We sell pet goods under our own name, through online shops and two pet-store chains that reopen the price every year. Their customers ask for an automatic self-cleaning litter box. They are out all day, dislike scooping, and often own a cat that refuses to enter anything closed.

The box must be open above and low enough for a kitten or an old cat. After the cat has left, it takes out the clumps, keeps the clean litter and holds the waste under cover until the owner empties it. It must halt if the cat comes back. Cats climb on everything, so every surface within reach will be stood on. The tray, the waste container and whatever moves through the litter must come out for washing without tools.

It stands on a bathroom or laundry floor, among dust, loose grains and urine. This is a mid-priced product: cost matters in every piece, but returns cost us more than a few grams of material.

| Need | Target or limit |
|---|---|
| Volume | 30,000 a year |
| Size at rest | at most 780 x 540 x 220 mm |
| Edge the cat steps over | at most 190 mm high |
| Mass without adapter | at most 6 kg |
| Cat | 1 to 10.9 kg, on any surface it can reach |
| Clumping litter | at least 5 L |
| Clumps | from 10 mm up, 0.5 kg in one clean |
| Waste | at least 4 L, lined with our bag (580 mm flat width, 250 mm deep) |
| One clean | at most 2 minutes |
| Supply | our 12 V, 12 W adapter, 5.5 x 2.1 mm barrel plug |
| Safety | IEC 60335-1 |

The designer's answer:

**What 220 mm of height allows**

The heaviest cat weighs 107 N. Five litres of clay litter add about 50 N, so the tray carries roughly 160 N. The same 107 N can land on any lid, housing or bar. I estimate the drag of a rake through the litter at 11 to 20 N, and the torque to scoop a full tray at 2.4 N m. Both need testing.

A turning drum sifts well, but this cat needs some 400 mm of room inside one. A belt under the litter is low, but its edges would sit in urine and it can't be washed in a sink. A rake that travels along an open tray fits the height, so I build that: tray first, covered bin at the end.

The clumps must climb from the tray floor, 60 mm up, over a sill at 149 mm. A plain 30 degree ramp would take 89 / tan 30 = 154 mm of length, and clumps would roll back down it. Instead the tray ends in a curve of 130 mm radius, which reaches the sill in 123 mm. The rake stops with its rod on the centre of that curve and turns, carrying the clumps up. It therefore needs three motions: travel 455 mm, lift 60 mm, turn 110 degrees.

**The rake and its wind-up**

The rod is 10 mm stainless 304, turned down to 6 mm at its ends, and the wires are welded to a flat 2 mm deep. Sixteen loops of 2.2 mm wire and one guard wire give 34 wires at 10.2 mm pitch, so the gaps are 8 mm and a 10 mm clump stays. The tines clear the flat floor by 3.5 mm and the curve by 2.8 mm; the guard loops at the sides pass the curve at 1.5 mm.

Only the near end is driven. At 2.9 N m spread along 410 mm, the far end of a 6 mm rod would wind up about 3.5 degrees. Swept with a 26 degree lean, that would drop the tips by 3.4 mm, nearly the whole gap. The thick rod winds up about 0.8 degrees, and I sweep at 4 degrees off plumb, where it costs 0.2 mm.

The guard loops also push up two noses on the lid, which saves a lid motor. Over the bin, a silicone comb with a tooth in each gap strips the rake.

**Keeping grains out of the running gear**

Rails inside the tray would lie in litter. I put two housings outside the long walls, joined by a bridge under the base. Each runs on two acetal rollers 104 mm apart, on a ledge with drain slots, sheltered by the base's overhang. The rack is moulded with the ledge and its teeth face down, so grains fall out. A plough before each roller clears the ledge.

Two travel motors would need synchronising. One motor and a 6 mm cross shaft do it mechanically: with 25 N on the far pinion, the shaft twists 0.011 rad, or 0.13 mm at the teeth.

The drives work out as follows:
- Travel: 0.5 N m x 28/14 / 12 mm = 83 N before losses, rated at 50 N and held to about 36 N in the litter, against 20 N of drag.
- Lift: 0.5 N m x 16/12 / 12 mm = 56 N. Columns, rake and 0.5 kg of clumps weigh about 12 N.
- Rake: 0.25 N m x 49.5 x 0.28 (worm) x 0.85 = 2.9 N m, against the estimated 2.4. This is the thinnest margin.

All three hold by worm gears, without brakes. The rake's worm has a lead angle of 4.8 degrees, under the friction angle of 11 degrees at a coefficient of 0.2. Below 0.08 it would let go, so the hold has to be tested greased; if it slips, the worm must be thicker.

**Pieces and how they are made**

At 30,000 a year every plastic piece pays for an injection mould, which asks for draft and even walls of about 2 to 3 mm. The wet pieces (base, rim, tray, bin) are PP, housings and covers ABS, tracks and bridge PA6-GF30 for stiffness, and most sliding pieces acetal. The lid is PC. PP grows more than the tracks, so only the four screws nearest the middle of the base fix them; the rest sit in slots.

PP alone would sag under the tray. A honeycomb of ribs and three roll-formed stainless channels carry it. Litter alone bends a channel by about 0.2 mm, so the rake keeps its gap. The bin's opening weakens the front end, and a stamped channel over the front feet ties it together.

The tray floor is 0.8 mm aluminium with a PTFE coat. It lies flush in a recess, so no edge catches a clump, and lifts out. The sector that turns the rake is metal injection moulded in 316, and its pinion is sintered. Shafts and rods are turned, the rake rod's flat is milled, and the wires come from a CNC bender.

**Electrics**

I buy three gear motors with encoders, four half-bridge load cells (one over each foot), bushes, magnets and screws. The cells weigh the cat, and any change of weight halts the drives. With two motors at their limits and the converter running, the supply gives 0.75 + 0.16 = 0.91 A. A fuse and current-limited bridges cover a stalled motor. A flat four-core cable rolls in a slotted pan under the base and feeds the carriage. The lead loops let the control cover stand off for service.

**Assembly and washing**

The base gets its beams, cells, feet, weighing board and pan, then tracks and rim. The bridge comes up from below with its shaft and pinions in phase. The near housing is built lying down and screwed on; the far one slides over the lift rod, its pinion is pressed on, and its column goes in level with the near one. Covers, bin, tray, lid and rake follow.

To wash, the owner slides two caps 10 mm, lifts out the rake, opens the lid and lifts out the tray with its comb. The bin lifts over a 1.3 mm step and pulls out.

**Check against the brief**

- **Size:** met, 696 x 482 x 195 mm at rest, within 780 x 540 x 220.
- **Step-in edge:** met, 168 mm at the sides, and 186 mm over the parked rake rod at the rear, of 190 allowed.
- **Mass:** met, about 5.53 kg by adding up the pieces, which leaves 0.47 kg. The first box is still to be weighed.
- **Litter:** met, about 6 L at the upper mark, against 5.
- **Clump size:** met by the 8 mm gaps.
- **0.5 kg in one clean:** to be tested, because of the torque margin and the load on the worm wheel's teeth: 2.4 N m x 12/22 / 13.5 mm puts 97 N on 7 mm of acetal, some 40 MPa at the root. Their fatigue has to be worked out, or the wheel widened.
- **Waste:** to be tested. The bin holds about 4.7 L to the brim. Tines that dip 20 mm below it while they are combed would leave 4.7 - 1.2 = 3.5 L under them, so combing stops 10 mm higher, which leaves 4.7 - 0.6 = 4.1 L. The comb then runs along only 27 mm of the tines; whether that still strips them, and whether the bag's folds leave 4 L, has to be tested. The bin's rim measures about 1,020 mm round, and the bag opens to 1,160.
- **Time:** met on paper. 910 mm of travel, 252 degrees and 154 mm of lift take 51 + 23 + 8 = 82 s, of 120.
- **Supply:** met, 10.9 W of 12.
- **Washing without tools:** met.
- **Dust and urine:** not shown for the electrics. The buzzer's slots, the gaps round the keys and the screw holes beside the load cells aren't sealed in the model, and must be.
- **Halting for a returning cat, and IEC 60335-1:** to be tested, with a 1 kg kitten too.
- **Cost:** not costed.
- **Cat on any surface:** met on paper by the rods, and by the housings against tipping; the lid, and a cat that jumps onto the rods, are to be tested. Both rods lie open across the rear. A whole cat at the middle of a 5 mm lift rod would give 107 N x 400 mm / 4 on 12 mm³, about 890 MPa, and bend it for good. A 6 mm rake rod would see some 500 MPa, doubtful where welding has softened it. So both rods are 10 mm thick between the housings. The same load on the lift rod's 98 mm³ gives 109 MPa. The flat leaves the rake rod about 75 mm³, which gives 143 MPa, and soft 304 bears some 200. That costs 0.31 kg, and the tray's edge lies low enough for the lift rod to pass 2 mm above it. A cat on the middle of the control housing tips with 9.5 N m against about 12 N m from the filled box. At the housing's outer edge hardly any margin is left, and an empty box would tip until the housing lands, 20 mm down at 102 mm outside the foot, or 11 degrees. So each shell has a skid moulded under its outer edge, 5 mm off the floor, which catches the box after about 3 degrees. Its ends slope, to ride over loose grains; whether 5 mm suits uneven floors has to be tested. Still to be worked out are the axles' seats in ABS, pressed with up to 30 MPa, which may have to be longer, and the tray. A whole cat over one channel gives 107 N x 352 mm / 4 on 44 mm³, about 214 MPa; unless the honeycomb spreads it, the channels must be thicker.

Two more points stay open. The gaps under the caps, beside the lift rod and under the skids have no guard, and only the current limits answer a pinch there. Bellows don't fit under caps that park 0.7 mm above the housings. Since a stalled worm drive doesn't let go, the controller backs travel and lift off from whatever stops them, and the lift presses down with only about 25 N besides the weight it carries, as in the litter. Clear of it, the travel may push with 50 N. Whether that spares a paw or a tail has to be tested; if not, the gaps need guards. The comb's teeth are thinner than the gaps they pass, so they push clumps off but don't wipe the wires.

The pinch test and the other open points above hold up the release; the combing height and the drives' limits are only settings.

design.py (build123d, millimetres) builds the pieces and their assembly, and ends with product, the parts list, where each made piece names the folder of its shop programs. Its other words: bodies: what moves as one, the first standing still; joins: how the copies of a body hold; joints: a tree, each at 0 in the pose drawn; after: joints that move first; holds_by: the pair that keeps a setting, or hand, or load; stops: copies that meet at the end of a range; couples: gears, screws, belts and cables; followers: pushed along until they touch; cables: drawn only; order: each copy with the way it comes from, and how far; show: about six seconds of the product at work; comes_out: pulls right out; limbs: a latch, tab or flap that bends as part of its piece; carries: the load of its use; yearly: how many are made in a year; spec: the ratings, loads, sizes and flows of such a product; turn: leaves its place by turning; drives: what moves each axis; tools: tool points with their payload. Part 1 of 3:

FILE: design.py
"""Open self-cleaning litter box: a gantry travels along the tray, lifts a wire rake on two columns and turns it."""

import functools
import math

from build123d import *


CUT = Mode.SUBTRACT
SIDES = (-1, 1)
DRAFT = 1.0
WALL = 2.2  # base, rim, shells and covers
THIN = 2.0  # bin, bridge, columns and feet

# Thread-forming screws
SCREW_D, SCREW_L, SHORT_L, LONG_L, SMALL_D, BIG_D = 2.9, 9.5, 6.5, 13, 2.2, 3.5
PILOT, CLEAR, BOSS = 2.3, 3.3, 6.4
SMALL_PILOT, SMALL_CLEAR, SMALL_BOSS = 1.7, 2.5, 5.0
BIG_PILOT, BIG_CLEAR, BIG_BOSS = 2.8, 3.9, 7.4
SLOT_PLAY = 1.6  # a slot is this much longer than wide, where PP meets a material that shrinks and swells less
WELL, WELL_TUBE = 6.4, 9.8  # a sunk head and the tube round it
MAGNET_D, MAGNET_H, MAGNET_SEAT = 6, 3, 6.2
PRESS, AXLE_PRESS = 0.08, 0.05  # interference of bushes, dowel, motor gears and lift pinions, which are also shut in at both ends, and of the knurled axles

# Base: a plan is (rear x, front x, half width)
BASE_Z, BASE_TOP, BASE_R = 38, 151.3, 20
BASE_LOW, BASE_HIGH = (24, 693, 179.4), (20, 696.4, 189.2)
UNDER = 44.3  # underside of the floor
FLOOR = UNDER + WALL
MIDDLE = 356.5  # the feet are symmetric about this x
FOOT_X, FOOT_Y = 299.5, 120
FEET = [(MIDDLE + i * FOOT_X, j * FOOT_Y) for i in SIDES for j in SIDES]
CELL_W, CELL_H, CELL_T, CELL_SEAT = 34, 8, 2.5, 42.8  # half-bridge load cell, 34 x 34 x 8
FOOT_D, PAD_D, PAD_H = 37.5, 30, 2.5
SLEEVE_D, SLEEVE_Z, SLEEVE_DRAFT, SLEEVE_SCREW = 62, 14.5, 4.5, 25
COMB_CELL, COMB_X, COMB_COLUMNS, COMB_ROWS = 45, 109, 9, 6  # honeycomb under the tray
OPENING, SEAM_Z, FINGER_NOTCH = 174.2, 43.7, 66  # for the bin, in the end wall
RIM_SCREWS = [(x, j * y) for x, y in ((30, 179.2), (688.4, 179.4)) for j in SIDES]
RIM_SUNK, RIM_TUBE = 2.5, 8.4  # the rear two heads lie flush
BEAM_X, BEAM_W, BEAM_H, BEAM_HALF, BEAM_T = MIDDLE + FOOT_X, 36, 6.2, 171, 1.5  # ties the open end together over its feet
BEAM_SCREWS = [(BEAM_X + i * 8, j * (BEAM_HALF - 6)) for i in SIDES for j in SIDES]
JOIST_XS, JOIST_W, JOIST_H, JOIST_HALF, JOIST_T, JOIST_Y = (187, 343, 507), 12, 10.8, 176, 0.8, 68  # steel channels from wall to wall keep the floor from sagging
JOIST_SCREWS = [(x, j * JOIST_Y) for x in JOIST_XS for j in SIDES]
RUNNER_Y, RUNNER_END, BIN_STEP = 86, 690, (680, 1.3)  # the bin's lugs drop behind a step in its runners: its x and height
BLOCK_AT, BLOCK = (479, 0), (28, 110, 22)  # deodoriser
SPRUE_AT, SPRUE_D, SPRUE_Z = (382, 45), 5, 37.7
RING_MAGNET, RING_Z = (3, 8, 3), 40  # marks each end of the travel: bore, outside and height

# Tracks and travel
TRAVEL = 455
TRACK_X, TRACK_L, LEDGE_Y, LEDGE_Z, LEDGE_T, WEB_Y, WEB_T = 338.5, 299.5, 181, 35, 3, 156.8, 3.2
SLOT_L = 289.5  # from the track's middle to each end of the gap in the base's skirt
DRAIN_PITCH, DRAINS, DRAIN_Y, DRAIN = 28.5, 19, 166, (12, 5)
RACK_Y, RACK_L, FLANGE_Y, END_FLANGE_Y = 146, 250, 137, 151.6
TRACK_SCREWS = [(i * k * DRAIN_PITCH, 161.6) for k in (1.5, 4.5, 7.5, 9.5) for i in SIDES]  # close to the rollers' line
MODULE, PINION_TEETH, MOTOR_TEETH, FACE, BACKLASH = 1.5, 16, 12, 8, 0.2  # the backlash in modules
PITCH_R = MODULE * PINION_TEETH / 2
CENTRES = MODULE * (PINION_TEETH + MOTOR_TEETH) / 2
DRIVE_MODULE, DRIVE_TEETH, GEAR_TEETH = 1, 14, 28  # from the travel motor to its shaft
DRIVE_CENTRES = DRIVE_MODULE * (DRIVE_TEETH + GEAR_TEETH) / 2
HUB_D, HUB_L = 10, 4.5
SHAFT_X, SHAFT_Z, SHAFT_D, SHAFT_FLAT = 124, 27.5, 6, 2.5
SHAFT = (SHAFT_X, SHAFT_Z)
SHAFT_PLAY, SHAFT_CHAMFER = 0.04, 0.4
GEAR_Y, SHAFT_ENDS = -191.5, (-206.5, 156.5)
NECK_D, NECK_Y, NECK_FLAT, NECK_BUSH = 5, -185.2, 1.7, (9, 3, (13, 2))  # the shaft's near end, in a flanged sintered bush 5 x 9 x 5
ROLLER_XS, ROLLER_D, ROLLER_L, AXLE_D, AXLE_L, AXLE_GRIP, AXLE_HEAD = (59, 163), 9, 12, 4, 22, 7.9, (7, 2.5)
PLOUGH, PLOUGH_Z, GUSSET_Z = (6.9, 9), (LEDGE_Z + 0.2, UNDER - 1), (27, 66)  # the faces of a plough, from its roller's axis
ROLLER_FLANGE, ROLLER_Z, ROLLER_Y = (13, 1.5), LEDGE_Z + ROLLER_D / 2, 183.2

# Bridge under the base
BRIDGE_X, BRIDGE_Z, BRIDGE_TOP, CHEEK_Y, CHEEK_TOP = (97, 150), 16, 30.5, 186.6, 63
SEAT_Y, DECK_Z = 139, 32.5  # bush seats, and the underside of the cover
BRIDGE_SCREWS = [(102.5, 26.5), (144.5, 38.5), (144.5, 55)]  # x and z
DECK_SCREWS = [(x, j * 118) for x in (107, 135) for j in SIDES]
DUCT_X, DUCT_Z, DUCT = 144.4, (24.5, 28.8), (6, 11)  # windows in the cheek and in the control housing that pass a JST PH plug
MAST_X, MAST_Y, MAST, HOME_AT = 138, -53.5, (16, 3.8), (108, -68)

# Cable pan and weighing board under the floor
PAN_X, PAN_Y, PAN_Z, PAN_BOX, PAN_BOX_Z, EAR_OUT = 630, (-63.5, -5), 37.7, (28, 92, -34, 34), 26, 4
PAN_SCREWS = [(60, -39), (60, 39), *[(x, 0) for x in (265, 421, 612)], *[(x, PAN_Y[0] - 5) for x in (148, 304, 440, 540)]]
SCALE_AT, SCALE_SIZE, SCALE_HOLES = (59, 0, 41.3), (54, 58), [(-22, -24), (-22, 24), (22, 0)]
BOARD_T = 1.6
HALL_BOARD, HALL_CHIP, HALL_LEAD = (-8, 10, -5.5, 5.5), 7, -5.5

# Rim and lid
RIM_Z, RIM_TOP, RIM_PLAN, RIM_INNER, LIP_Z = 142.5, 153.5, (17.2, 699, 192.2), (34, 184.2), 147
BLOCK_X, BLOCK_Y, BLOCK_TOP, BLOCK_SLOPE = 670, 174.4, 169, 16
RIM_TAB = 370
HINGE, HINGE_L, HINGE_Y, HINGE_HEAD, HINGE_SEAT = (681, 159), 12, 170.5, (7, 1.5), 3.9  # steel pins, pressed into the blocks from inside
HINGE_END = HINGE_Y + HINGE_L
LID_WALL, LID_HALF, LID_R, LID_Z, LID_END, LID_REAR_Z = 2.8, 191.5, 25, RIM_TOP, 697.5, 149
LID_CREST = [(622, 181, 250), (560, 199.5, 130), (440, 171.5, 0)]
LID_REAR_TOP, NOSE_X, NOSE_Y, VISOR_X = 163.3, 486, 162, 528
LID_PANEL, LID_RIBS, LID_RIB = (563, 683, 162), (593.5, 628, 662.5), (23, 155)
LID_FEET = (540, 590, 640)

# Tray, comb and bin
TRAY_WALL, TRAY_Z, TRAY_TOP, TRAY_HALF, TRAY_LEAN = 2.6, 60, 168, 171.5, 3.6  # the lift rod passes 2 over its top
TRAY_REAR, TRAY_HEEL, SCOOP_X, SCOOP_R = 52, 115, 391.6, 130  # the rake turns about the centre of the scoop
TRAY_RIM, TRAY_LIP_Z, TRAY_RIBS = (38, 186), 159, (168, 290, 412)
SILL_Z, SILL_X = 149, 528
SHEET_T, SHEET_X, SHEET_HALF, SHEET_ANGLE, SHEET_R = 0.8, 129, 166, 45, 24
SHEET_GAP = 0.5  # the sheet lies flush in a recess, and lifts out for washing
MARKS_Z, MARKS_X = (93, 108.5), ((259, 293), (316, 350))
BAR_X, BAR_W, BAR_HALF, BAR_T, TOOTH_L = 518.5, 15, 169, 1.0, 22
BAR_SCREWS = [(523, y) for y in (-150, 0, 150)]
BIN_Z, BIN_TOP, BIN_LOW, BIN_HIGH, BIN_R = 53, 139, (527, 693.4, 171.8), (523, 696, 173.5), 8
BIN_NOSE_R = 20  # its hidden corners lead it into the opening
GRIP_HALF, GRIP_TOP, GRIP_DEEP = 45, 84, 5

# Housings and columns are drawn in side view: x as in the product, y the height, z the depth outward from the inner face
INNER = 200
REAR, HOUSING_Z, HOUSING_TOP, EAR_TOP = 3, 20, 177, 191.7
EAR = [(46, HOUSING_TOP, 12), (33.5, EAR_TOP, 14), (REAR, EAR_TOP, 17), (REAR, HOUSING_Z, 26)]
NEAR = dict(outline=[(179, HOUSING_Z, 16), (179, HOUSING_TOP, 36), *EAR], seam=33, crown=46, front=122, step=84, depth=29.6, cap=137.3, cap_screw=102, detent=93, screws=[(152, 160)], ribs=31)
FAR = dict(outline=[(174, HOUSING_Z, 16), (171, 88, 40), (131, HOUSING_TOP, 28), *EAR], seam=24, crown=36, front=89, step=54, depth=20.6, cap=98, cap_screw=68.6, detent=50, screws=[(108, 160), (12, 161)], ribs=64)
PILLOW, PILLOW_R = 9, 17
SHELL_RIBS = (55, 63, 78, 92, 111, 136)  # inside the bottom of each shell
SKID, SKID_Z, SKID_RIBS = [(64, 5, 4), (126, 5, 4), (140, 22.6, 0), (50, 22.6, 0)], 8, (80, 95, 110)  # under each shell, 5 off the floor
LUG_XS, LUG_IN, LUG_TOP = (35, 154), 6, 31.5  # the covers' lower screws go in from beneath, this far from the seam
LIFT, LIFT_ROD, ROD_D, ROD_FLAT, LIFT_ROD_L = 60, (24.5, 175), 5, 2.0, 215.5
SPAN_D, SPAN_HALF = 10, 198  # lift rod and rake rod between the housings, where a cat can stand on them
RACK_X = LIFT_ROD[0] + PITCH_R
COLUMN_X, COLUMN_Y, COLUMN_TOP, COLUMN_DECK = RACK_X + 1.25 * MODULE, 70, 192.4, 186
PLATE_Z, BODY_Z = 2.6, 4.6
ROD_BUSH = (9, 4)  # sintered bush 5 x 9 x 4
KEEL_X, KEEL_Y, KEEL_W = 46, (134, 174), 4  # close to the rack, so that the column can't cock and jam
CAP_X, CAP_Z, CAP_TOP, CAP_WALL, CAP_SLIDE = 33, 177.7, 194.5, 1.8, 10
CAP_FOOT, DETENT_L, DETENT_Y, RIDGE = COLUMN_DECK - THIN - 0.35, 14, (179, 183), 1.7
CAP_DEPTH, CAP_WASHER, SCREW_HEAD = 13.2, (3.2, 9, 0.8), 5.5
HEAD_SCREW, HEAD_GRIP, STOP_Y = (42.2, 188.4), BODY_Z + 6, 181.3  # the two screws in the inner face of each head; the front one stops the cap
KEYS, KEY_D, LAMP_Y, LAMP_D, LIGHT_BAR, PANEL = [(85, 70), (110, 70)], 14, 59.5, 3, (64, 70, 3.4, 13), (54, 124, 55.5, 81)
KEY_PEGS, GUIDE_LEGS = [(77, 96), (118, 96)], [(64, 56), (98, 56)]
MAIN_BOARD, MAIN_Z = (48, 160, 40, 112), 33.4
MAIN_SCREWS = [(53, 45), (53, 107), (128, 45), (155, 107), (97.5, 79), (137, 80.5)]
SWITCH_H, KEY_GAP, KEY_ROOT, LIFT_MAGNET, BUZZER = 5.1, 0.4, 93, (62, 90), (133, 103)

# Worm gear motor, 46 x 32 x 22, with a 6 mm D shaft and a Hall encoder
BOX_L, BOX_W, BOX_H, BOX_END, CAN_D, CAN_L, ENCODER_L, OUT_L = 46, 32, 22, 14.5, 24.4, 31, 9, 12
MOTOR_HOLES, MOTOR_SCREW_SEAT = [(x, j * 9) for x in (-25, 8) for j in SIDES], 2.4
TRAVEL_MOTOR, TRAVEL_FACE = (SHAFT_X, SHAFT_Z + DRIVE_CENTRES), 4.2
TRAVEL_SCREWS = [(TRAVEL_MOTOR[0] + x, TRAVEL_MOTOR[1] + y) for x, y in MOTOR_HOLES]
LIFT_LEAN = 7  # of the line from the lift rod down to its motor
LIFT_MOTOR = (LIFT_ROD[0] - CENTRES * math.sin(math.radians(LIFT_LEAN)), LIFT_ROD[1] - CENTRES * math.cos(math.radians(LIFT_LEAN)))
LIFT_FACE = 14.6
LIFT_SCREWS = [(LIFT_MOTOR[0] - y, LIFT_MOTOR[1] + x) for x, y in MOTOR_HOLES[:2]]

# Rake and its worm drive
RAKE, RAKE_LEAN, RAKE_D, RAKE_ENDS = (58.6, 181.4), 26, 6, (-214.6, 210.8)  # the rod is cold-drawn bar, turned down to this at its ends
RAKE_FLAT = 180  # half the length of the flat that its wires are welded to
RAKE_RANGE, SWEEP = (-RAKE_LEAN, 110 - RAKE_LEAN), -22  # it sweeps almost plumb, so that wind-up can't bring its tips down
TANG_T, TANG_L = 4.5, 10
WIRE_D, WIRE_PITCH, TINES, TINE_L, TINE_R, SEAM_GAP = 2.2, 10.2, 16, 126, 3.4, 0.2
WIRE_X = (RAKE_D + WIRE_D) / 2 - 0.02
GUARD_Y = (TINES + 0.5) * WIRE_PITCH
SECTOR_MODULE, SECTOR_TEETH, SECTOR_KEPT, RAKE_PINION_TEETH, SHIFT, SECTOR_PLAY = 1.25, 22, 8, 12, 0.3, 0.1  # 8 teeth of a wheel of 22
SECTOR_Z, SECTOR_HUB, SECTOR_HUB_L, SECTOR_FACE, SECTOR_DRAFT, JOURNAL_D, JOURNAL_L = 4.8, 12, 15.1, 6, 0.25, 6, 3.5
WHEEL_LINE, DOWEL, DOWEL_Z = -80, (5, 24), 4.7  # the direction from the rod to the dowel on which worm wheel and pinion turn
SECTOR_CENTRES = SECTOR_MODULE * (SECTOR_TEETH + RAKE_PINION_TEETH) / 2
WHEEL_AT = (RAKE[0] + SECTOR_CENTRES * math.cos(math.radians(WHEEL_LINE)), RAKE[1] + SECTOR_CENTRES * math.sin(math.radians(WHEEL_LINE)))
WHEEL_TEETH, WORM_MODULE, WORM_D, WORM_LEAD, WORM_PLAY, WHEEL_PLAY = 27, 1, 12, 3.15, 0.06, 0.08
HELIX = round(math.degrees(math.atan(WORM_LEAD / math.pi / WORM_D)), 1)
WHEEL_R = WHEEL_TEETH * WORM_MODULE / math.cos(math.radians(HELIX)) / 2
WHEEL_Z, WHEEL_FACE, WHEEL_BORE, SOCKET_DEEP, WHEEL_GROOVE = 12.6, 7, 5.15, 3, (9, 21.6, 2.4)
WORM_AT = (WHEEL_AT[0] + WHEEL_R + WORM_D / 2, WHEEL_Z + WHEEL_FACE / 2)  # x and depth
WORM_HUB, WORM_HUB_L, WORM_L, PIVOT_D, PIVOT_L, WORM_BORE_L, GRUB_AT = 9.2, 10, 13.2, 4, 8, 10.5, 4.5
PLANET_D, PLANET_GEAR, PLANET_CAN, PLANET_SHAFT, PLANET_OUT, PLANET_BOSS, PLANET_PCD = 22, 21.7, 32, 4, 12, 10, 17
WORM_BUSH, SHELF_T = (8, 2, (12, 2)), 2.6  # flanged sintered bush 4 x 8 x 4, and the shelf that holds it
THRUST = (4, 9, 4)
MOTOR_PLATE, PLATE_HOLE = (28, 22.6, 2), 2.7
WORM_LEVEL, WORM_TOP = WORM_HUB_L + WORM_L / 2, WORM_HUB_L + WORM_L
WORM_Y = WHEEL_AT[1] - WORM_LEVEL
PLANET_Y, SHELF_Y = WORM_Y - MOTOR_PLATE[2] - 0.3, WORM_Y + WORM_TOP + THRUST[2] + WORM_BUSH[2][1]
ZERO_ANGLE, ZERO_R, ZERO_MAGNET, ZERO_Z = 258, 9, (3, 2), 9  # the rake's zero sensor


# ---------------------------------------------------------------- sketches and features


def tan(degrees):
    return math.tan(math.radians(degrees))


def polar(r, degrees, about=(0, 0)):
    return (about[0] + r * math.cos(math.radians(degrees)), about[1] + r * math.sin(math.radians(degrees)))


def rect(x0, x1, y0, y1, r=0.0):
    (x0, x1), (y0, y1) = sorted((x0, x1)), sorted((y0, y1))
    return [(x0, y0, r), (x1, y0, r), (x1, y1, r), (x0, y1, r)]


def around(at, length, width, r=0.0):
    return rect(at[0] - length / 2, at[0] + length / 2, at[1] - width / 2, at[1] + width / 2, r)


def outline(corners, inset=0.0, z=0.0, plane=Plane.XY):
    """A sketch through corners (x, y, radius), taken anticlockwise and set in by inset."""
    points, turns = [Vector(x, y, z) for x, y, _ in corners], []
    for k, (point, (_, _, r)) in enumerate(zip(points, corners)):
        u, v = (point - points[k - 1]).normalized(), (points[(k + 1) % len(points)] - point).normalized()
        left, cosine = math.copysign(1, u.cross(v).Z), u.dot(v)
        point += Vector(-u.Y - v.Y, u.X + v.X) * (inset / (1 + cosine))
        r, half = r and max(r - left * inset, 0.2), math.acos(cosine) / 2
        turns.append((point - u * r * math.tan(half), point + (v - u).normalized() * r * (1 / math.cos(half) - 1), point + v * r * math.tan(half), r))
    edges = []
    for k, (start, middle, end, r) in enumerate(turns):
        if (start - turns[k - 1][2]).length > 1e-6:
            edges.append(Edge.make_line(turns[k - 1][2], start))
        if r:
            edges.append(Edge.make_three_point_arc(start, middle, end))
    return Face(Wire(edges)).moved(plane.location)


def prism(corners, z0, z1, draft=DRAFT, inset=0.0, plane=Plane.XY):
    """The outline at z0, drawn to z1 and narrowing by draft on the way."""
    first = outline(corners, inset, z0, plane)
    if not draft:
        return Solid.extrude(first, plane.z_dir * (z1 - z0))
    return Solid.make_loft([first.outer_wire(), outline(corners, inset + abs(z1 - z0) * tan(draft), z1, plane).outer_wire()], ruled=True)


def cone(at, d, z0, z1, draft=0.0, plane=Plane.XY):
    """A round of diameter d at z0, drawn to z1 and narrowing by draft on the way."""
    foot = Plane(plane.from_local_coords((*at, z0)), x_dir=plane.x_dir, z_dir=plane.z_dir * math.copysign(1, z1 - z0))
    return Solid.make_cone(d / 2, d / 2 - abs(z1 - z0) * tan(draft), abs(z1 - z0), foot) if draft else Solid.make_cylinder(d / 2, abs(z1 - z0), foot)


def pad(outlines, z0, z1, draft=DRAFT, mode=Mode.ADD, inset=0.0, plane=Plane.XY):
    """Feature: pads, ribs or pockets on one outline or several."""
    add([prism(c, z0, z1, draft, inset, plane) for c in (outlines if isinstance(outlines[0], list) else [outlines])], mode=mode)


def bosses(places, d, z0, z1, draft=DRAFT, mode=Mode.ADD, plane=Plane.XY):
    """Feature: round bosses."""
    add([cone(at, d, z0, z1, draft, plane) for at in places], mode=mode)


def holes(places, d, z0, z1, draft=0.0, plane=Plane.XY):
    """Feature: round holes from the mouth at z0."""
    bosses(places, d, z0, z1, draft, CUT, plane)


def pilot(at, z0, z1, d=PILOT, plane=Plane.XY):
    """The room of a pilot hole for a thread-forming screw, with its lead-in."""
    return cone(at, d + 0.1, z0, z1, 0.55, plane).fuse(cone(at, d + 0.8, z0, z0 + math.copysign(0.5, z1 - z0), 45, plane))


def pilots(places, z0, z1, d=PILOT, plane=Plane.XY):
    """Feature: pilot holes."""
    add([pilot(at, z0, z1, d, plane) for at in places], mode=CUT)


def wells(places, z0, seat):
    """Feature: tubes that sink screw heads from the face at z0 up to seat."""
    bosses(places, WELL_TUBE, seat + THIN, z0 + 1, -0.6)
    holes(places, WELL, seat, z0, -0.6)
    holes(places, CLEAR, seat, seat + THIN)


def slots(places, d, z0, z1):
    """Feature: screw slots along x."""
    pad([around(at, d + SLOT_PLAY, d + 0.02, d / 2) for at in places], z0, z1, 0, CUT)


def rounded(solid, r, axis=Axis.Z, end=-1):
    """The solid with the edges of one end face rounded."""
    return solid.fillet(r, solid.faces().sort_by(axis)[end].edges())


def tub(low, high, z_low, z_high, r, z0, z1, inset=0.0, rear_r=None):
    """A solid from z0 to z1 whose plan goes evenly from low at z_low to high at z_high."""
    plans = [[a + (b - a) * (z - z_low) / (z_high - z_low) for a, b in zip(low, high)] for z in (z0, z1)]
    corners = lambda x0, x1, half: [(x0, -half, rear_r or r), (x1, -half, r), (x1, half, r), (x0, half, rear_r or r)]
    return Solid.make_loft([outline(corners(*plan), inset, z).outer_wire() for plan, z in zip(plans, (z0, z1))], ruled=True)


def across(corners, half, inset=0.0):
    """A side view (x, z) drawn across the product."""
    return prism(corners, -half, half, 0, inset, Plane.XZ)


def gear_outline(teeth, module, backlash, r=None, shift=0.0, kept=None, inset=0.0):
    """Involute teeth of 20 degrees, one of them on +x; kept: a sector of so many teeth from that one on, which reaches to the centre."""
    r = r or teeth * module / 2
    base, root, tip = r * math.cos(math.radians(20)), r + (shift - 1.25) * module - inset, r + (shift + 1) * module - inset
    involute = lambda at: math.degrees(math.tan(a := math.acos(min(base / at, 1))) - a)
    half = lambda at: 90 / teeth + math.degrees((shift * module * tan(20) - backlash / 2 - inset) / r) + involute(r) - involute(at)
    foot, edges = max(base, root + 0.3), []
    for k in range(kept or teeth):
        on = lambda at, side: polar(at, 360 * k / teeth + side * half(max(at, foot)))
        after, waist = polar(root, 360 * (k + 1) / teeth - half(foot)), (foot + 2 * r + tip) / 4
        edges += [Edge.make_line(on(root, -1), on(foot, -1)), Edge.make_three_point_arc(on(foot, -1), on(waist, -1), on(tip, -1)), Edge.make_three_point_arc(on(tip, -1), on(tip, 0), on(tip, 1)),
                  Edge.make_three_point_arc(on(tip, 1), on(waist, 1), on(foot, 1)), Edge.make_line(on(foot, 1), on(root, 1)), Edge.make_three_point_arc(on(root, 1), polar(root, 360 * (k + 0.5) / teeth), after)]
    if kept:
        before = polar(root, half(foot) - 360 / teeth)
        edges += [Edge.make_line(after, (0, 0)), Edge.make_line((0, 0), before), Edge.make_three_point_arc(before, polar(root, -180 / teeth), edges[0] @ 0)]
    return Face(Wire(edges))


def in_mesh(turn, line, teeth, mate):
    """The turn of a gear of mate teeth that meshes with one of teeth at turn, and lies from it in the direction line."""
    return line + 180 - 180 / mate + (line - turn) * teeth / mate


def rack_outline(first, count, pitch_line, back):
    """Rack teeth along x that point to -y, the first at x = first, on a strip that reaches y = back."""
    pitch, corners = math.pi * MODULE, []
    for k in range(count):
        for way, y in ((-1, 1.25), (-1, -1), (1, -1), (1, 1.25)):
            corners.append((first + k * pitch + way * (pitch / 4 + y * MODULE * tan(20)), pitch_line + y * MODULE, 0))
    return [*corners, (corners[-1][0], back, 0), (corners[0][0], back, 0)]


def bent_wire(moves, start, heading, toward):
    """The centre line of a wire, from moves as a wire bender takes them."""
    at, heading, toward, edges = Vector(start), Vector(heading), Vector(toward), []
    for word, size, *r in moves:
        if word == "FEED":
            edges.append(Edge.make_line(at, at := at + heading * size))
        elif word == "TURN":
            toward = toward.rotate(Axis((0, 0, 0), heading), size)
        else:
            centre, axis = at + toward * r[0], Axis((0, 0, 0), heading.cross(toward))
            edges.append(Edge.make_three_point_arc(at, centre - toward.rotate(axis, size / 2) * r[0], at := centre - toward.rotate(axis, size) * r[0]))
            heading, toward = heading.rotate(axis, size), toward.rotate(axis, size)
    return Wire(edges)


# ---------------------------------------------------------------- base, rim, tracks and feet


def base_body(z0, z1, inset=0.0):
    return tub(BASE_LOW, BASE_HIGH, BASE_Z, BASE_TOP, BASE_R, z0, z1, inset)


def joist_lane(x, top, out=0.0):
    """The room for a floor beam, or with out the walls beside it."""
    return prism(around((x, 0), JOIST_W + 0.4 + 2 * out, 2 * INNER), FLOOR, top, DRAFT if out else -DRAFT)


def honeycomb(top):
    """The ribs that carry the tray, with the pockets between them left open."""
    corner, half = COMB_CELL / math.sqrt(3), COMB_ROWS * COMB_CELL / 2
    end = COMB_X + COMB_COLUMNS * 1.5 * corner
    field, cells = prism(rect(COMB_X, end, -half - 0.3, half + 0.3), FLOOR, top, -DRAFT, 0.8), []
    for i in range(COMB_COLUMNS + 1):
        for j in range(COMB_ROWS + 1 - i % 2):
            at = (COMB_X + i * 1.5 * corner, -half + (j + i % 2 / 2) * COMB_CELL)
            cell = prism([(*polar(corner, 60 * k, at), 0) for k in range(6)], FLOOR, top, -DRAFT, 0.8) & field
            cells += cell.cut(*[joist_lane(x, top, 1.6) for x in JOIST_XS]).solids()
    return prism(rect(COMB_X, end, -half - 0.3, half + 0.3), FLOOR, top, DRAFT, -0.8).cut(*cells, *[joist_lane(x, top) for x in JOIST_XS])


TRACK_BOSSES = [(TRACK_X + x, j * y) for x, y in TRACK_SCREWS for j in SIDES]
RIM_HEADS = [(x, y, RIM_TOP - RIM_SUNK * (x < MIDDLE)) for x, y in RIM_SCREWS]
SLEEVE_SCREWS = [(x + i * SLEEVE_SCREW, y) for x, y in FEET for i in SIDES]
SCALE_SCREWS = [(SCALE_AT[0] + x, -y) for x, y in SCALE_HOLES]
END_MAGNETS = [(HOME_AT[0] + t, HOME_AT[1] - HALL_CHIP) for t in (0, TRAVEL)]


def base_opening():
    """The way for the bin through the end wall."""
    mouth = lambda z, r: [(-BIN_LOW[2] - 0.6, z, r), (BIN_LOW[2] + 0.6, z, r), (OPENING, BASE_TOP + 5, 0), (-OPENING, BASE_TOP + 5, 0)]
    return prism(mouth(FLOOR, 3), 672, 705, 0, plane=Plane.YZ).fuse(prism(mouth(SEAM_Z, 6), 690.3, 705, 0, plane=Plane.YZ))


@functools.cache
def make_base():
    bed, mid, ring_seat = TRAY_Z - TRAY_WALL, base_body(UNDER + 1, BASE_TOP, WALL / 2), RING_Z + RING_MAGNET[2]
    with BuildPart() as base:
        add(base_body(BASE_Z, BASE_TOP - 1))
        pad(rect(*BASE_HIGH[:2], -BASE_HIGH[2], BASE_HIGH[2], BASE_R), BASE_TOP - 1, BASE_TOP, 35, inset=0.3)  # lead-in for the rim
        add(rounded(base_body(FLOOR, BASE_TOP + 1, WALL), 1, end=0), mode=CUT)
        pad(rect(BASE_LOW[0] + 1.8, BASE_LOW[1] - 4, -BASE_LOW[2] + 1.7, BASE_LOW[2] - 1.7, BASE_R - 2), BASE_Z - 1, UNDER, mode=CUT)  # leaves a skirt
        add(base_opening(), mode=CUT)
        pad(rect(676, 720, -FINGER_NOTCH, FINGER_NOTCH, 8), BASE_Z - 1, FLOOR + 1, mode=CUT)  # a finger reaches the bin's lip
        slot = [(TRACK_X - TRACK_L, BASE_Z - 1, 0), (TRACK_X + TRACK_L, BASE_Z - 1, 0), (TRACK_X + SLOT_L, UNDER, 3), (TRACK_X - SLOT_L, UNDER, 3)]
        add(across(slot, INNER), mode=CUT)  # the rollers run here
        pad(around((BASE_LOW[0], 0), 10, 18), BASE_Z - 1, UNDER, 10, CUT)  # for the adapter's plug
        posts = [cone((x, y), BOSS, z - WALL, FLOOR, -0.5) for x, y, z in RIM_HEADS]
        webs = [cone((x - 2, y + math.copysign(2, y)), 3, z - WALL, 135, -0.5) for x, y, z in RIM_HEADS[:2]]
        add([shape & base_body(FLOOR, BASE_TOP, 0.9) for shape in posts + webs])
        holes(RIM_SCREWS[:2], RIM_TUBE + 0.6, BASE_TOP - RIM_SUNK, BASE_TOP, -DRAFT)
        # under the floor: the load cells' pockets, and seats for the board and the end magnets
        pad([around(at, CELL_W + 4.2, CELL_W + 4.2, 5) for at in FEET], UNDER, CELL_SEAT - 3.5)
        pad([around(at, CELL_W + 0.4, CELL_W + 0.4, 3) for at in FEET], CELL_SEAT - 3.5, CELL_SEAT, 0.6, CUT)
        pad([around(at, CELL_W - 5, CELL_W - 5, 2) for at in FEET], CELL_SEAT, UNDER, mode=CUT)
        pad([around((x, y - math.copysign(CELL_W / 2 + 1.5, y)), 4, 4) for x, y in FEET], CELL_SEAT - 4, CELL_SEAT, mode=CUT)  # for the leads
        bosses(SCALE_SCREWS, BOSS, SCALE_AT[2], UNDER, -DRAFT)
        bosses(END_MAGNETS, BOSS, ring_seat, UNDER, -DRAFT)
        bosses(JOIST_SCREWS, BOSS, FLOOR + JOIST_T - SHORT_L - 1.5, UNDER, -DRAFT)
        bosses([SPRUE_AT], SPRUE_D, UNDER, SPRUE_Z)  # what stays of the sprue
        # on the floor: the runners and stops of the bin, the deodoriser's seat and the tray's bed
        step_x, step, beam_end = *BIN_STEP, BEAM_X + BEAM_W / 2 + 0.8
        runner = [(beam_end, FLOOR, 0), (RUNNER_END, FLOOR, 0), (step_x + 2.5, BIN_Z, 1), (step_x + 0.7, BIN_Z, 0.5), (step_x - 0.2, BIN_Z - step - 0.2, 0), (beam_end + 0.1, BIN_Z - step - 0.2, 0)]
        add([prism(rect(beam_end - 1, RUNNER_END + 1, j * (RUNNER_Y - 1), j * (RUNNER_Y + 1)), FLOOR, BIN_Z + 1) & across(runner, INNER) for j in SIDES])
        pad([rect(JOIST_XS[-1] + JOIST_W / 2 + 0.3, BEAM_X - BEAM_W / 2 - 1, j * (RUNNER_Y - 1), j * (RUNNER_Y + 1)) for j in SIDES], FLOOR, BIN_Z)
        add([prism(rect(0, COMB_X, y + i * 14 - 0.8, y + i * 14 + 0.8), FLOOR, bed) & mid for _, y in FEET[:2] for i in SIDES])  # carry the load to the rear feet
        guide = [(BIN_LOW[0] + 4, 2.7), (BIN_LOW[0] + 4, 0.7), (650, 0.7), (674, 7), (674, 9), (650, 2.7)]  # flared toward the opening
        add([prism([(x, j * (BIN_LOW[2] + y), 0) for x, y in guide[::j]], FLOOR, BIN_Z + 7) & mid for j in SIDES])
        pad([rect(BIN_LOW[0] - 2.5, BIN_LOW[0] - 0.5, j * 90, j * 150) for j in SIDES], FLOOR, BIN_Z + 7)
        add(prism(around(BLOCK_AT, BLOCK[0] + 4.4, BLOCK[1] + 4.4, 6), FLOOR, bed) - prism(around(BLOCK_AT, BLOCK[0] + 0.8, BLOCK[1] + 0.8, 4.2), FLOOR, bed, -DRAFT))
        holes(SLEEVE_SCREWS, CLEAR, UNDER, FLOOR)
        bosses(BEAM_SCREWS, BOSS, SPRUE_Z, UNDER, -DRAFT)
        add([*[pilot(at, FLOOR, SPRUE_Z) for at in BEAM_SCREWS], *[pilot(at, FLOOR, FLOOR + JOIST_T - SHORT_L - 0.6) for at in JOIST_SCREWS],
             *[pilot((x, y), z - WALL, BASE_TOP - (26 if x < MIDDLE else 14)) for x, y, z in RIM_HEADS]], mode=CUT)
        stays = [prism(rect(x + i * 6 - 0.8, x + i * 6 + 0.8, math.copysign(COMB_ROWS * COMB_CELL / 2, y), math.copysign(INNER, y)), FLOOR, BIN_Z - 0.5) & mid for x, y in TRACK_BOSSES for i in SIDES]
        add([honeycomb(bed), *stays, *[cone(at, BOSS, BIN_Z - 0.3, FLOOR, -DRAFT) for at in PAN_SCREWS + SCALE_SCREWS + END_MAGNETS]])
        holes(TRACK_BOSSES[:4], BIG_CLEAR, UNDER, FLOOR)  # the middle screws place each track, the others let the floor grow
        slots(TRACK_BOSSES[4:], BIG_CLEAR, UNDER, FLOOR)
        add([*[pilot(at, UNDER, BIN_Z - 1.3) for at in PAN_SCREWS], *[pilot(at, SCALE_AT[2], BIN_Z - 2) for at in SCALE_SCREWS],
             *[pilot(at, ring_seat, BIN_Z - 1.5) for at in END_MAGNETS]], mode=CUT)
    return base.part


def channel_beam(x, width, high, half, thick, screws):
    with BuildPart() as beam:
        add(across([(u, z, 2 * thick * (z < 1)) for u, z, _ in rect(x - width / 2, x + width / 2, 0, high)], half))
        add(across([(u, z, 2 * thick * (z < 1)) for u, z, _ in rect(x - width / 2, x + width / 2, 0, 2 * high)], INNER, thick), mode=CUT)
        holes(screws, CLEAR, 0, thick)
    return beam.part


def make_cross_beam():
    """A steel channel on the base's floor: it takes the side walls' load in to the front feet."""
    return channel_beam(BEAM_X, BEAM_W, BEAM_H, BEAM_HALF, BEAM_T, BEAM_SCREWS)


def make_floor_beam():
    """Its ends lie next to the side walls; the tray stands on it, and the floor hangs from it."""
    return channel_beam(0, JOIST_W, JOIST_H, JOIST_HALF, JOIST_T, [(0, j * JOIST_Y) for j in SIDES])


def rim_stock(top, inset=0.0):
    return prism(rect(RIM_PLAN[0], RIM_PLAN[1], -RIM_PLAN[2], RIM_PLAN[2], 22.8), RIM_Z - inset, top - inset, 1.5, inset)


def rim_body(inset=0.0):
    return rounded(rim_stock(RIM_TOP, inset), 3.8 - inset)


def rim_blocks(inset=0.0):
    """The two hinge blocks at the bin's end; their tops fall with the lid's."""
    roof = [(640, RIM_Z - 9, 0), (710, RIM_Z - 9, 0), *[(x, BLOCK_TOP - (x - BLOCK_X) * tan(BLOCK_SLOPE), 0) for x in (710, 640)]]
    side = [(BLOCK_X, RIM_Z - 5, 0), (720, RIM_Z - 5, 0), (720, BLOCK_TOP + 5, 0), (BLOCK_X + 17, BLOCK_TOP + 5, 0), (BLOCK_X + 0.5, BLOCK_TOP - 6.5, 7)]
    body = rounded((rim_stock(BLOCK_TOP + 15, inset) & across(roof, INNER, inset)).solid(), 7 - inset) & across(side, INNER, inset)
    return [body & prism(rect(650, 730, j * (BLOCK_Y - 0.2), j * 220), RIM_Z - 5, BLOCK_TOP + 5, 0.6, inset) for j in SIDES]


def rim_mouth(inset=0.0):
    return prism(rect(RIM_INNER[0], 760, -RIM_INNER[1], RIM_INNER[1], 14), RIM_Z - 5, BLOCK_TOP, -1.5, -inset)


def rim_notches():
    """Open from below, over the ends of the base's wall."""
    return [prism(rect(HINGE[0] + 4, RIM_PLAN[1] - 2.4, j * (BLOCK_Y - 7), j * (BLOCK_Y + 3.5)), RIM_Z - 1, BASE_TOP, 0) for j in SIDES]


def rim_moulding():
    lip = RIM_TOP - BASE_TOP
    with BuildPart() as rim:
        add(rim_body() - rim_mouth())
        add(rim_blocks())
        add(rim_body(lip) - rim_mouth(THIN), mode=CUT)  # the channel that straddles the base's wall
        add(rim_blocks(lip), mode=CUT)
        add(base_body(RIM_Z - 1, LIP_Z, -0.3), mode=CUT)  # the inner lip is shorter than the skirt
        add(rim_notches(), mode=CUT)
        pad([around((RIM_INNER[0] - 1, 0), 1.8, 14), *[around((RIM_TAB, j * (RIM_INNER[1] + 1)), 14, 1.8) for j in SIDES]], LIP_Z, RIM_Z, 0.6)  # tabs inside the base's wall, where it is gated
        add([cone(at, WELL_TUBE - 0.6, BASE_TOP, BLOCK_TOP, -DRAFT) & block for at, block in zip(RIM_SCREWS[2:], rim_blocks(1))])
        add([prism(rect(BLOCK_X, HINGE[0] + 5, j * (HINGE_END - 3), j * (HINGE_END - 0.4)), HINGE[1] - 5, BLOCK_TOP, -DRAFT) & block for j, block in zip(SIDES, rim_blocks(1))])  # hold the hinge pins' tips
        holes(RIM_SCREWS[2:], WELL - 0.4, RIM_TOP, BLOCK_TOP + 1, -DRAFT)
        bosses(RIM_SCREWS[:2], RIM_TUBE, BASE_TOP - RIM_SUNK, BASE_TOP + 0.5, -DRAFT)
        holes(RIM_SCREWS[:2], WELL - 0.5, RIM_TOP - RIM_SUNK, RIM_TOP, -DRAFT)
        holes(RIM_SCREWS, CLEAR, BASE_TOP - RIM_SUNK, RIM_TOP)
        funnel = [(TRAY_RIBS[-1] + i * half, z, 0) for i in (1, -1) for half, z in ((1.2, RIM_Z), (1.3, LIP_Z + 3), (4.4, RIM_TOP))[::i]]
        add([prism(around((TRAY_RIBS[-1], j * (RIM_INNER[1] - 1)), 10, 4.4), LIP_Z, RIM_TOP - 0.3) - across(funnel, INNER) for j in SIDES])  # hold the tray against the rake's drag
    return rim.part


def make_rim():
    with BuildPart() as rim:
        add(rim_moulding())
        holes([HINGE], HINGE_SEAT, -HINGE_END, HINGE_END, plane=Plane.XZ)  # drilled from inside
    return rim.part


RACK_TEETH = 2 * int(RACK_L / (math.pi * MODULE)) - 1
ROLLER_END = ROLLER_Y - ROLLER_L - ROLLER_FLANGE[1] - 0.6
STOP_L = (ROLLER_XS[1] + TRAVEL - ROLLER_XS[0] + AXLE_HEAD[0]) / 2  # from the track's middle to each end stop


def make_track():
    """Roller ledge and rack in one; symmetric, so that it serves both sides."""
    flange_z = SHAFT_Z + PITCH_R + 1.25 * MODULE
    with BuildPart() as track:
        pad([(-TRACK_L, WEB_Y, 0), (TRACK_L, WEB_Y, 0), (TRACK_L, LEDGE_Y, 8), (-TRACK_L, LEDGE_Y, 8)], LEDGE_Z - LEDGE_T, LEDGE_Z, 0)
        web = [(WEB_Y, LEDGE_Z, 0), (WEB_Y + WEB_T, LEDGE_Z, 0), (WEB_Y + WEB_T - 0.2, UNDER, 0), (WEB_Y - 0.2, UNDER, 0)]
        pad(web, -TRACK_L, TRACK_L, 0, plane=Plane.YZ)
        pad([rect(-RACK_L, RACK_L, FLANGE_Y, WEB_Y + 1, 0), rect(-TRACK_L, TRACK_L, END_FLANGE_Y, WEB_Y + 1)], flange_z, UNDER, 0)
        pad([rect(i * STOP_L, i * (STOP_L + 3), WEB_Y + 1, ROLLER_END - 0.6) for i in SIDES], LEDGE_Z, UNDER, 0.6)  # stop the axles' heads, and leave the ledge's ends open for grains
        bosses(TRACK_SCREWS, BIG_BOSS, UNDER, LEDGE_Z, -DRAFT)
        with BuildSketch(Plane.XY.offset(LEDGE_Z)):
            with Locations((0, DRAIN_Y)), GridLocations(DRAIN_PITCH, 0, DRAINS, 1):
                SlotOverall(*DRAIN)
        extrude(amount=-LEDGE_T, mode=CUT)
        pilots(TRACK_SCREWS, UNDER, LEDGE_Z, BIG_PILOT)
        teeth = prism(rack_outline(-(RACK_TEETH - 1) / 2 * math.pi * MODULE, RACK_TEETH, SHAFT_Z + PITCH_R, flange_z + 1), -WEB_Y, -FLANGE_Y, 0, plane=Plane.XZ)
        add(teeth & prism(rect(-TRACK_L, TRACK_L, RACK_Y, RACK_Y + FACE), flange_z + 1, SHAFT_Z))  # teeth down: litter falls out
    return track.part


FOOT_TOP = CELL_SEAT - CELL_H
FLANGE_Z = FOOT_TOP - 4


def sleeve_notch():
    """For the load cell's lead."""
    return prism(around((0, SLEEVE_D / 2), 5, 12), UNDER, UNDER - 5)


def make_foot_sleeve():
    """Guides a foot and keeps it and its load cell in the base."""
    places = [(i * SLEEVE_SCREW, 0) for i in SIDES]
    with BuildPart() as sleeve:
        add(rounded(cone((0, 0), SLEEVE_D, UNDER, SLEEVE_Z, SLEEVE_DRAFT), 3, end=0))
        add(rounded(cone((0, 0), SLEEVE_D - 2 * THIN, UNDER, SLEEVE_Z + THIN, SLEEVE_DRAFT), 1, end=0), mode=CUT)
        bosses([(0, 0)], FOOT_D + 4, FLANGE_Z - 0.5, SLEEVE_Z + 1, -0.6)
        add([cone(at, BOSS - 0.4, UNDER, SLEEVE_Z + 1, -0.6) & cone((0, 0), SLEEVE_D - 2, UNDER, SLEEVE_Z + 1, SLEEVE_DRAFT) for at in places])
        pad([around((i * (FOOT_D / 2 + 3), 0), 4, 3) for i in SIDES], FLANGE_Z - 0.5, SLEEVE_Z + 1, -DRAFT)
        holes([(0, 0)], FOOT_D + 0.5, FLANGE_Z, SLEEVE_Z, -0.6)
        holes(places, CLEAR, SLEEVE_Z, UNDER - 10, 0.6)  # cores the bosses
        pilots(places, UNDER, UNDER - 10)
        add(sleeve_notch(), mode=CUT)
    return sleeve.part


def make_foot():
    sole = PAD_H + THIN
    with BuildPart() as foot:
        add(rounded(cone((0, 0), FOOT_D, FLANGE_Z, 1, 0.6), 1, end=0))
        bosses([(0, 0)], FOOT_D + 4, FLANGE_Z, FLANGE_Z + THIN, 0)  # keeps it in its sleeve
        holes([(0, 0)], FOOT_D - 2 * THIN, FLANGE_Z + THIN, sole, 0.6)
        holes([(0, 0)], PAD_D + 0.4, 1, PAD_H)
        bosses([(0, 0)], 10, FOOT_TOP, sole, -0.6)  # bears on the load cell
        holes([(0, 0)], 6.6, FOOT_TOP, sole, 0.6)
    return foot.part


def pan_body(inset=0.0):
    """The box under the weighing board, and the trough in which the flat cable rolls."""
    top = UNDER + inset
    return prism(rect(*PAN_BOX, 5), top, PAN_BOX_Z + inset, 1.5, inset).fuse(prism(rect(PAN_BOX[1] - 6, PAN_X + 2 * inset, *PAN_Y), top, PAN_Z + inset, 1.5, inset))


def pan_gaps():
    """Notches from the top: for the adapter's plug and the leads of the rear load cells."""
    return [prism(around((PAN_BOX[0], 0), 8, 11.5), UNDER, PAN_BOX_Z + THIN), *[prism(around((76, j * PAN_BOX[3]), 5, 8), UNDER, UNDER - 9) for j in SIDES]]


FIXED_Y, RUN_Y = -22, PAN_Y[0] + THIN + 0.7  # the flat cable's fixed and moving run


def make_cable_pan():
    with BuildPart() as pan:
        add(pan_body())
        add(pan_body(THIN), mode=CUT)
        add(pan_gaps(), mode=CUT)
        pad(around((MAST_X + TRAVEL / 2, MAST_Y), TRAVEL + MAST[0] + 4, MAST[1] + 2.2, 2), PAN_Z, PAN_Z + THIN, 0, CUT)  # for the mast; the moving run has a floor beside it
        pad([rect(x - 5, x + 5, y + math.copysign(EAR_OUT, y - FIXED_Y), y - math.copysign(6.4, y - FIXED_Y)) for x, y in PAN_SCREWS], UNDER, UNDER - 2.8, 0)  # ears
        holes(PAN_SCREWS, CLEAR, UNDER, UNDER - 2.8)
        pad(rect(PAN_BOX[1] + 20, PAN_X, PAN_Y[1] - 9.4, PAN_Y[1] - 8), PAN_Z + 1, UNDER - 0.2)  # parts the cells' leads from the flat cable
        pad([around((152, FIXED_Y + i * 1.2), 12, 1.4) for i in SIDES], PAN_Z + 1, UNDER - 0.2)  # grip its fixed run
    return pan.part


# ---------------------------------------------------------------- tray, comb, bin and lid

TRAY_END = SCOOP_X + math.sqrt(SCOOP_R**2 - (TRAY_Z + SCOOP_R - SILL_Z) ** 2)  # where the scoop meets the sill


def tray_body(out=0.0, top=TRAY_TOP + 2):
    """The tray's room, grown by out."""
    high, lean = TRAY_TOP + 30, 4
    rear = TRAY_REAR - (TRAY_HEEL - TRAY_REAR) * (high - TRAY_TOP) / (TRAY_TOP - TRAY_Z)
    corner = SCOOP_X + SCOOP_R * tan(45 - lean / 2)
    side = [(TRAY_HEEL, TRAY_Z, 22), (corner, TRAY_Z, SCOOP_R), (corner + (high - TRAY_Z) * tan(lean), high, 0), (rear, high, 0)]
    body = (across(side, INNER, -out) & prism(rect(0, 600, -TRAY_HALF, TRAY_HALF), TRAY_Z - 10, top, -TRAY_LEAN, 10 * tan(TRAY_LEAN) - out)).solid()
    edges = [e for e in body.edges() if abs(e.center().Y) > 100 and e.center().Z < top - 0.1]
    return body.fillet(5 + out, edges)


def tray_rim(inset=0.0, end=TRAY_END + 8.5):
    plan = [(TRAY_RIM[0], -TRAY_RIM[1], 16), (560, -TRAY_RIM[1], 16), (560, TRAY_RIM[1], 16), (TRAY_RIM[0], TRAY_RIM[1], 16)]
    return rounded(prism(plan, TRAY_LIP_Z - inset, TRAY_TOP - inset, 2, inset), 5 - inset) & prism(rect(0, end, -INNER, INNER), TRAY_Z, TRAY_TOP + 5, 0)


def tray_gate():
    """The front wall is lower than the sides."""
    return prism(rect(TRAY_END - 15, 560, -TRAY_HALF - 2, TRAY_HALF + 2), SILL_Z, TRAY_TOP + 5, -TRAY_LEAN)


def floor_layer(x, angle, high, deep):
    """Follows the tray's floor from x to angle up the scoop, from deep under its face to high over it."""
    centre = (SCOOP_X, TRAY_Z + SCOOP_R)
    arc = lambda r: [polar(r, -90 + angle * f, centre) for f in (0, 0.5, 1)]
    inner, outer = arc(SCOOP_R - high), arc(SCOOP_R + deep)
    start, under = (x, TRAY_Z + high), (x, TRAY_Z - deep)
    side = Face(Wire([Edge.make_line(start, inner[0]), Edge.make_three_point_arc(*inner), Edge.make_line(inner[2], outer[2]), Edge.make_three_point_arc(*outer[::-1]), Edge.make_line(outer[0], under), Edge.make_line(under, start)]))
    return Solid.extrude(side.moved(Plane.XZ.offset(-INNER).location), (0, -2 * INNER, 0))


def sheet_plan(end):
    return [(SHEET_X, -SHEET_HALF, SHEET_R), (end, -SHEET_HALF, 0), (end, SHEET_HALF, 0), (SHEET_X, SHEET_HALF, SHEET_R)]


def floor_sheet():
    """The non-stick floor, where it lies in the tray."""
    return floor_layer(SHEET_X, SHEET_ANGLE, 0, SHEET_T) & prism(sheet_plan(TRAY_END), TRAY_Z - 5, TRAY_TOP, 0)


def floor_recess():
    """As deep as the sheet is thick, so that no edge stands in a clump's way."""
    end = polar(SCOOP_R + SHEET_T, SHEET_ANGLE - 90)[0] + SCOOP_X
    return floor_layer(TRAY_HEEL, SHEET_ANGLE + 3, 1, SHEET_T) & prism(sheet_plan(end - SHEET_GAP), TRAY_Z - SHEET_T, TRAY_TOP, -0.3, -SHEET_GAP)


def make_tray_floor():
    with BuildPart() as sheet:
        add(floor_sheet())
    return sheet.part

@functools.cache
def make_tray():
    wall_y = lambda z: TRAY_HALF + (z - TRAY_Z) * tan(TRAY_LEAN)
    with BuildPart() as tray:
        add(tray_rim())
        add(tray_rim(WALL, 540), mode=CUT)
        add(tray_body(TRAY_WALL, TRAY_TOP - 1))
        pad([around((x, j * 180.4), 2, 7) for x in TRAY_RIBS for j in SIDES], TRAY_TOP - 2, LIP_Z - 7, 0.6)  # centre it in the rim
        pad(rect(TRAY_END, SILL_X, -TRAY_HALF, TRAY_HALF), SILL_Z - TRAY_WALL, SILL_Z, 0)  # the sill carries the comb
        bosses(BAR_SCREWS, BOSS, SILL_Z - 8, SILL_Z - 1, -DRAFT)
        add(tray_body(), mode=CUT)
        add(tray_gate(), mode=CUT)
        pilots(BAR_SCREWS, SILL_Z, SILL_Z - 6.6)
        add(floor_recess(), mode=CUT)
        for z in MARKS_Z:  # least and most litter
            pad([rect(x0, x1, j * (wall_y(z) - 1), j * (wall_y(z) + 0.22)) for x0, x1 in MARKS_X for j in SIDES], z - 0.6, z + 0.6, 0, CUT)
    return tray.part


COMB_YS = [(k - TINES) * WIRE_PITCH for k in range(2 * TINES + 1)]  # one tooth in each gap of the rake
KEY_HOLE, KEY_HOLES = 2, [(BAR_X + BAR_W - 2.6, y) for y in COMB_YS[::4]]


def make_comb_bar():
    with BuildPart() as bar:
        with BuildSketch():
            with Locations((BAR_X + BAR_W / 2, 0)):
                RectangleRounded(BAR_W, 2 * BAR_HALF, 1)
            with Locations(BAR_SCREWS[1]):
                Circle(CLEAR / 2, mode=CUT)
            with Locations(*BAR_SCREWS[::2]):
                SlotCenterToCenter(SLOT_PLAY, CLEAR, 90, mode=CUT)
            with Locations(*KEY_HOLES):  # the silicone keys through these
                Circle(KEY_HOLE / 2, mode=CUT)
        extrude(amount=BAR_T)
    return bar.part


def make_comb():
    """Silicone teeth, moulded over the bar's edge."""
    root, mid = BAR_X + BAR_W + 1.5, BAR_T / 2
    tooth = loft([outline(rect(-1.8, 1.8, mid - 2.6, mid + 2.6), 0, root, Plane.YZ), outline(rect(-1, 1, mid - 0.6, mid + 1), 0, root + TOOTH_L, Plane.YZ)], ruled=True)
    with BuildPart() as comb:
        add(across(rect(SILL_X + 0.3, root + 1, mid - 3, mid + 3, 1), BAR_HALF - 2))
        with Locations(*[(0, y) for y in COMB_YS]):
            add(tooth)
        add(make_comb_bar(), mode=CUT)
    return comb.part


def bin_body(z0, z1, inset=0.0):
    return tub(BIN_LOW, BIN_HIGH, BIN_Z, BIN_TOP, BIN_R, z0, z1, inset, BIN_NOSE_R)


BIN_FACE = Plane((BIN_LOW[1], 0, BIN_Z), x_dir=(0, 1, 0), z_dir=(BIN_TOP - BIN_Z, 0, BIN_LOW[1] - BIN_HIGH[1]))


def bin_grip(out=0.0):
    """The finger recess in the bin's face."""
    shape = [(-GRIP_HALF - 2, -20, 0), (GRIP_HALF + 2, -20, 0), (GRIP_HALF - 3, GRIP_TOP - BIN_Z, 11), (-GRIP_HALF + 3, GRIP_TOP - BIN_Z, 11)]
    return prism(shape, -GRIP_DEEP - out, 1, -25, -0.65 * out, BIN_FACE)


def make_bin():
    apron = SEAM_Z + 0.5
    with BuildPart() as box:
        add(bin_body(BIN_Z, BIN_TOP))
        add(across([(BIN_LOW[0] - 1, BIN_Z - 1, 0), (BIN_LOW[0] + 4, BIN_Z - 1, 0), (BIN_LOW[0] - 1, BIN_Z + 2.4, 0)], INNER), mode=CUT)  # rides up the runners
        add(bin_body(apron, BIN_Z) & prism(rect(680, 700, -INNER, INNER), apron, BIN_Z, 0))  # the face hangs below the floor
        add(prism(rect(600, BIN_LOW[1] - 2.5, -BIN_LOW[2] + 2.2, BIN_LOW[2] - 2.2, BIN_R - 2), apron, BIN_Z) - bin_grip(THIN + 0.3), mode=CUT)
        add(prism(rect(600, 690.7, -INNER, INNER), apron, FLOOR + 0.5, 0) - prism(around((690, 0), 30, 2 * FINGER_NOTCH - 20), apron, BIN_Z, 0), mode=CUT)
        add(prism([(j * y, z, 0) for j, y, z in ((-1, 166, apron), (-1, 173, apron + 6), (-1, 180, apron + 6), (-1, 180, apron))], 670, 700, 0, plane=Plane.YZ), mode=CUT)
        add(prism([(y, z, 0) for y, z in ((166, apron), (180, apron), (180, apron + 6), (173, apron + 6))], 670, 700, 0, plane=Plane.YZ), mode=CUT)
        add(rounded(bin_body(BIN_Z + THIN, BIN_TOP + 1, THIN), 1.5, end=0) - bin_grip(THIN), mode=CUT)
        add(bin_grip(), mode=CUT)
        add(across([(BIN_HIGH[1] - THIN, BIN_TOP, 0), (RIM_PLAN[1] - 0.6, BIN_TOP, 0), (RIM_PLAN[1] - 0.7, RIM_Z - 0.5, 1.2), (BIN_HIGH[1] - THIN + 0.1, RIM_Z - 0.5, 0.6)], BIN_HIGH[2] - 4))  # bead
        pad([rect(BIN_STEP[0] - 4.4, BIN_STEP[0] + 0.3, j * (RUNNER_Y - 4), j * (RUNNER_Y + 4)) for j in SIDES], BIN_Z, BIN_Z - BIN_STEP[1], 30)  # lugs
        pad([[(-5.5, 9, 0), (0, -1, 0), (5.5, 9, 0)], rect(-5.5, 5.5, 10.6, 12)], -GRIP_DEEP - 0.2, -GRIP_DEEP + 1, 0, CUT, plane=BIN_FACE)  # shows where to pull
    return box.part


def lid_side(roll=0.0, end=LID_END):
    slope = (LID_CREST[0][1] - LID_REAR_TOP) / (LID_END - LID_CREST[0][0])
    return [(LID_CREST[-1][0], 100, 0), (end + 1.5, 100, 0), (end, LID_REAR_TOP - slope * (end - LID_END), roll), *LID_CREST]


def lid_body(inset=0.0):
    """The hump with its round shoulders, and the strip that lies between the hinge blocks."""
    hump = (across(lid_side(end=680), INNER, inset) & prism(rect(400, 760, -LID_HALF, LID_HALF), 90, 220, 1.5, inset - 63.5 * tan(1.5))).solid()
    shoulders = [e for e in hump.edges() if abs(e.center().Y) > 150 and e.bounding_box().min.Z > 150]
    before = lambda z: across([(450, z, 0), (BLOCK_X - 1 - (z - LID_Z) * tan(DRAFT), z, 0), (BLOCK_X - 1 - (220 - LID_Z) * tan(DRAFT), 220, 0), (450, 220, 0)], INNER)
    strip = across(lid_side(8), INNER, inset) & prism(rect(BLOCK_X - 8, 720, -BLOCK_Y + 0.6, BLOCK_Y - 0.6), LID_REAR_Z - inset, 220, 0.6, inset)
    return (hump.fillet(LID_R - inset, shoulders) & before(LID_Z - inset)).fuse(strip if inset else strip - before(100))


def lid_chins():
    """Open from below: the rounded chins of the noses."""
    return across([(NOSE_X - 5, LID_Z - 5, 0), (NOSE_X + 22, LID_Z - 5, 0), (NOSE_X + 22, LID_Z, 0), (NOSE_X + 2, LID_Z, 12), (NOSE_X - 1, LID_Z + 18, 0), (NOSE_X - 5, LID_Z + 18, 0)], INNER)


def lid_eye(j, end=BLOCK_Y):
    """On side j, for a hinge pin."""
    return cone(HINGE, AXLE_D + 0.25, -j * (BLOCK_Y - 5), -j * end, plane=Plane.XZ)


@functools.cache
def make_lid():
    below, inside = lambda depth: across(lid_side(), INNER, depth), lid_body(LID_WALL / 2)
    panel = lambda inset: prism([(x, y, 40 if x < BLOCK_X else 20) for x, y, _ in rect(*LID_PANEL[:2], -LID_PANEL[2], LID_PANEL[2])], 150, 210, -1.5, inset)
    rib = lambda x, inset: prism(around((x, 0), LID_RIB[0] + 2, 2 * LID_RIB[1] + 2, LID_RIB[0] / 2 + 0.9), 150, 210, 1.5, inset)
    with BuildPart() as lid:
        add(lid_body())
        add(lid_body(LID_WALL), mode=CUT)
        add((panel(-LID_WALL) & below(1.5)) - below(LID_WALL + 1))  # the sunk panel
        add(panel(0) - below(1), mode=CUT)
        add([(rib(x, 0) & below(-0.8)) - below(1.5) for x in LID_RIBS])  # ribs give the cat grip
        add([rib(x, LID_WALL) & below(LID_WALL - 0.8) for x in LID_RIBS], mode=CUT)
        add([prism(rect(x - 0.7, x + 0.7, j * RIM_INNER[1], j * INNER), LID_Z, 210, -0.6) & inside for x in LID_FEET for j in SIDES])  # stand on the flat of the rim
        pad(rect(400, VISOR_X, -NOSE_Y, NOSE_Y, 30), 140, 210, 0, CUT)  # leaves a nose at each side, which the rake's guards lift
        pad(rect(400, NOSE_X, -INNER, INNER), 140, 210, 0, CUT)
        add(lid_chins(), mode=CUT)
        add([lid_eye(j) for j in SIDES], mode=CUT)
    return lid.part


# ---------------------------------------------------------------- bridge and travel drive


def bridge_room(inset=THIN, top=CHEEK_TOP + 1):
    return prism(rect(BRIDGE_X[0] + inset, BRIDGE_X[1] - inset, -CHEEK_Y + 0.4, CHEEK_Y - 0.4), BRIDGE_Z + THIN, top, -0.6)


def cheek_window(end):
    """Lower than the ledge, so that the leads can't be drawn against it."""
    return prism(around((DUCT_X, DUCT_Z[0]), *DUCT, 1), CHEEK_Y - 1, end, 0, plane=Plane.XZ)
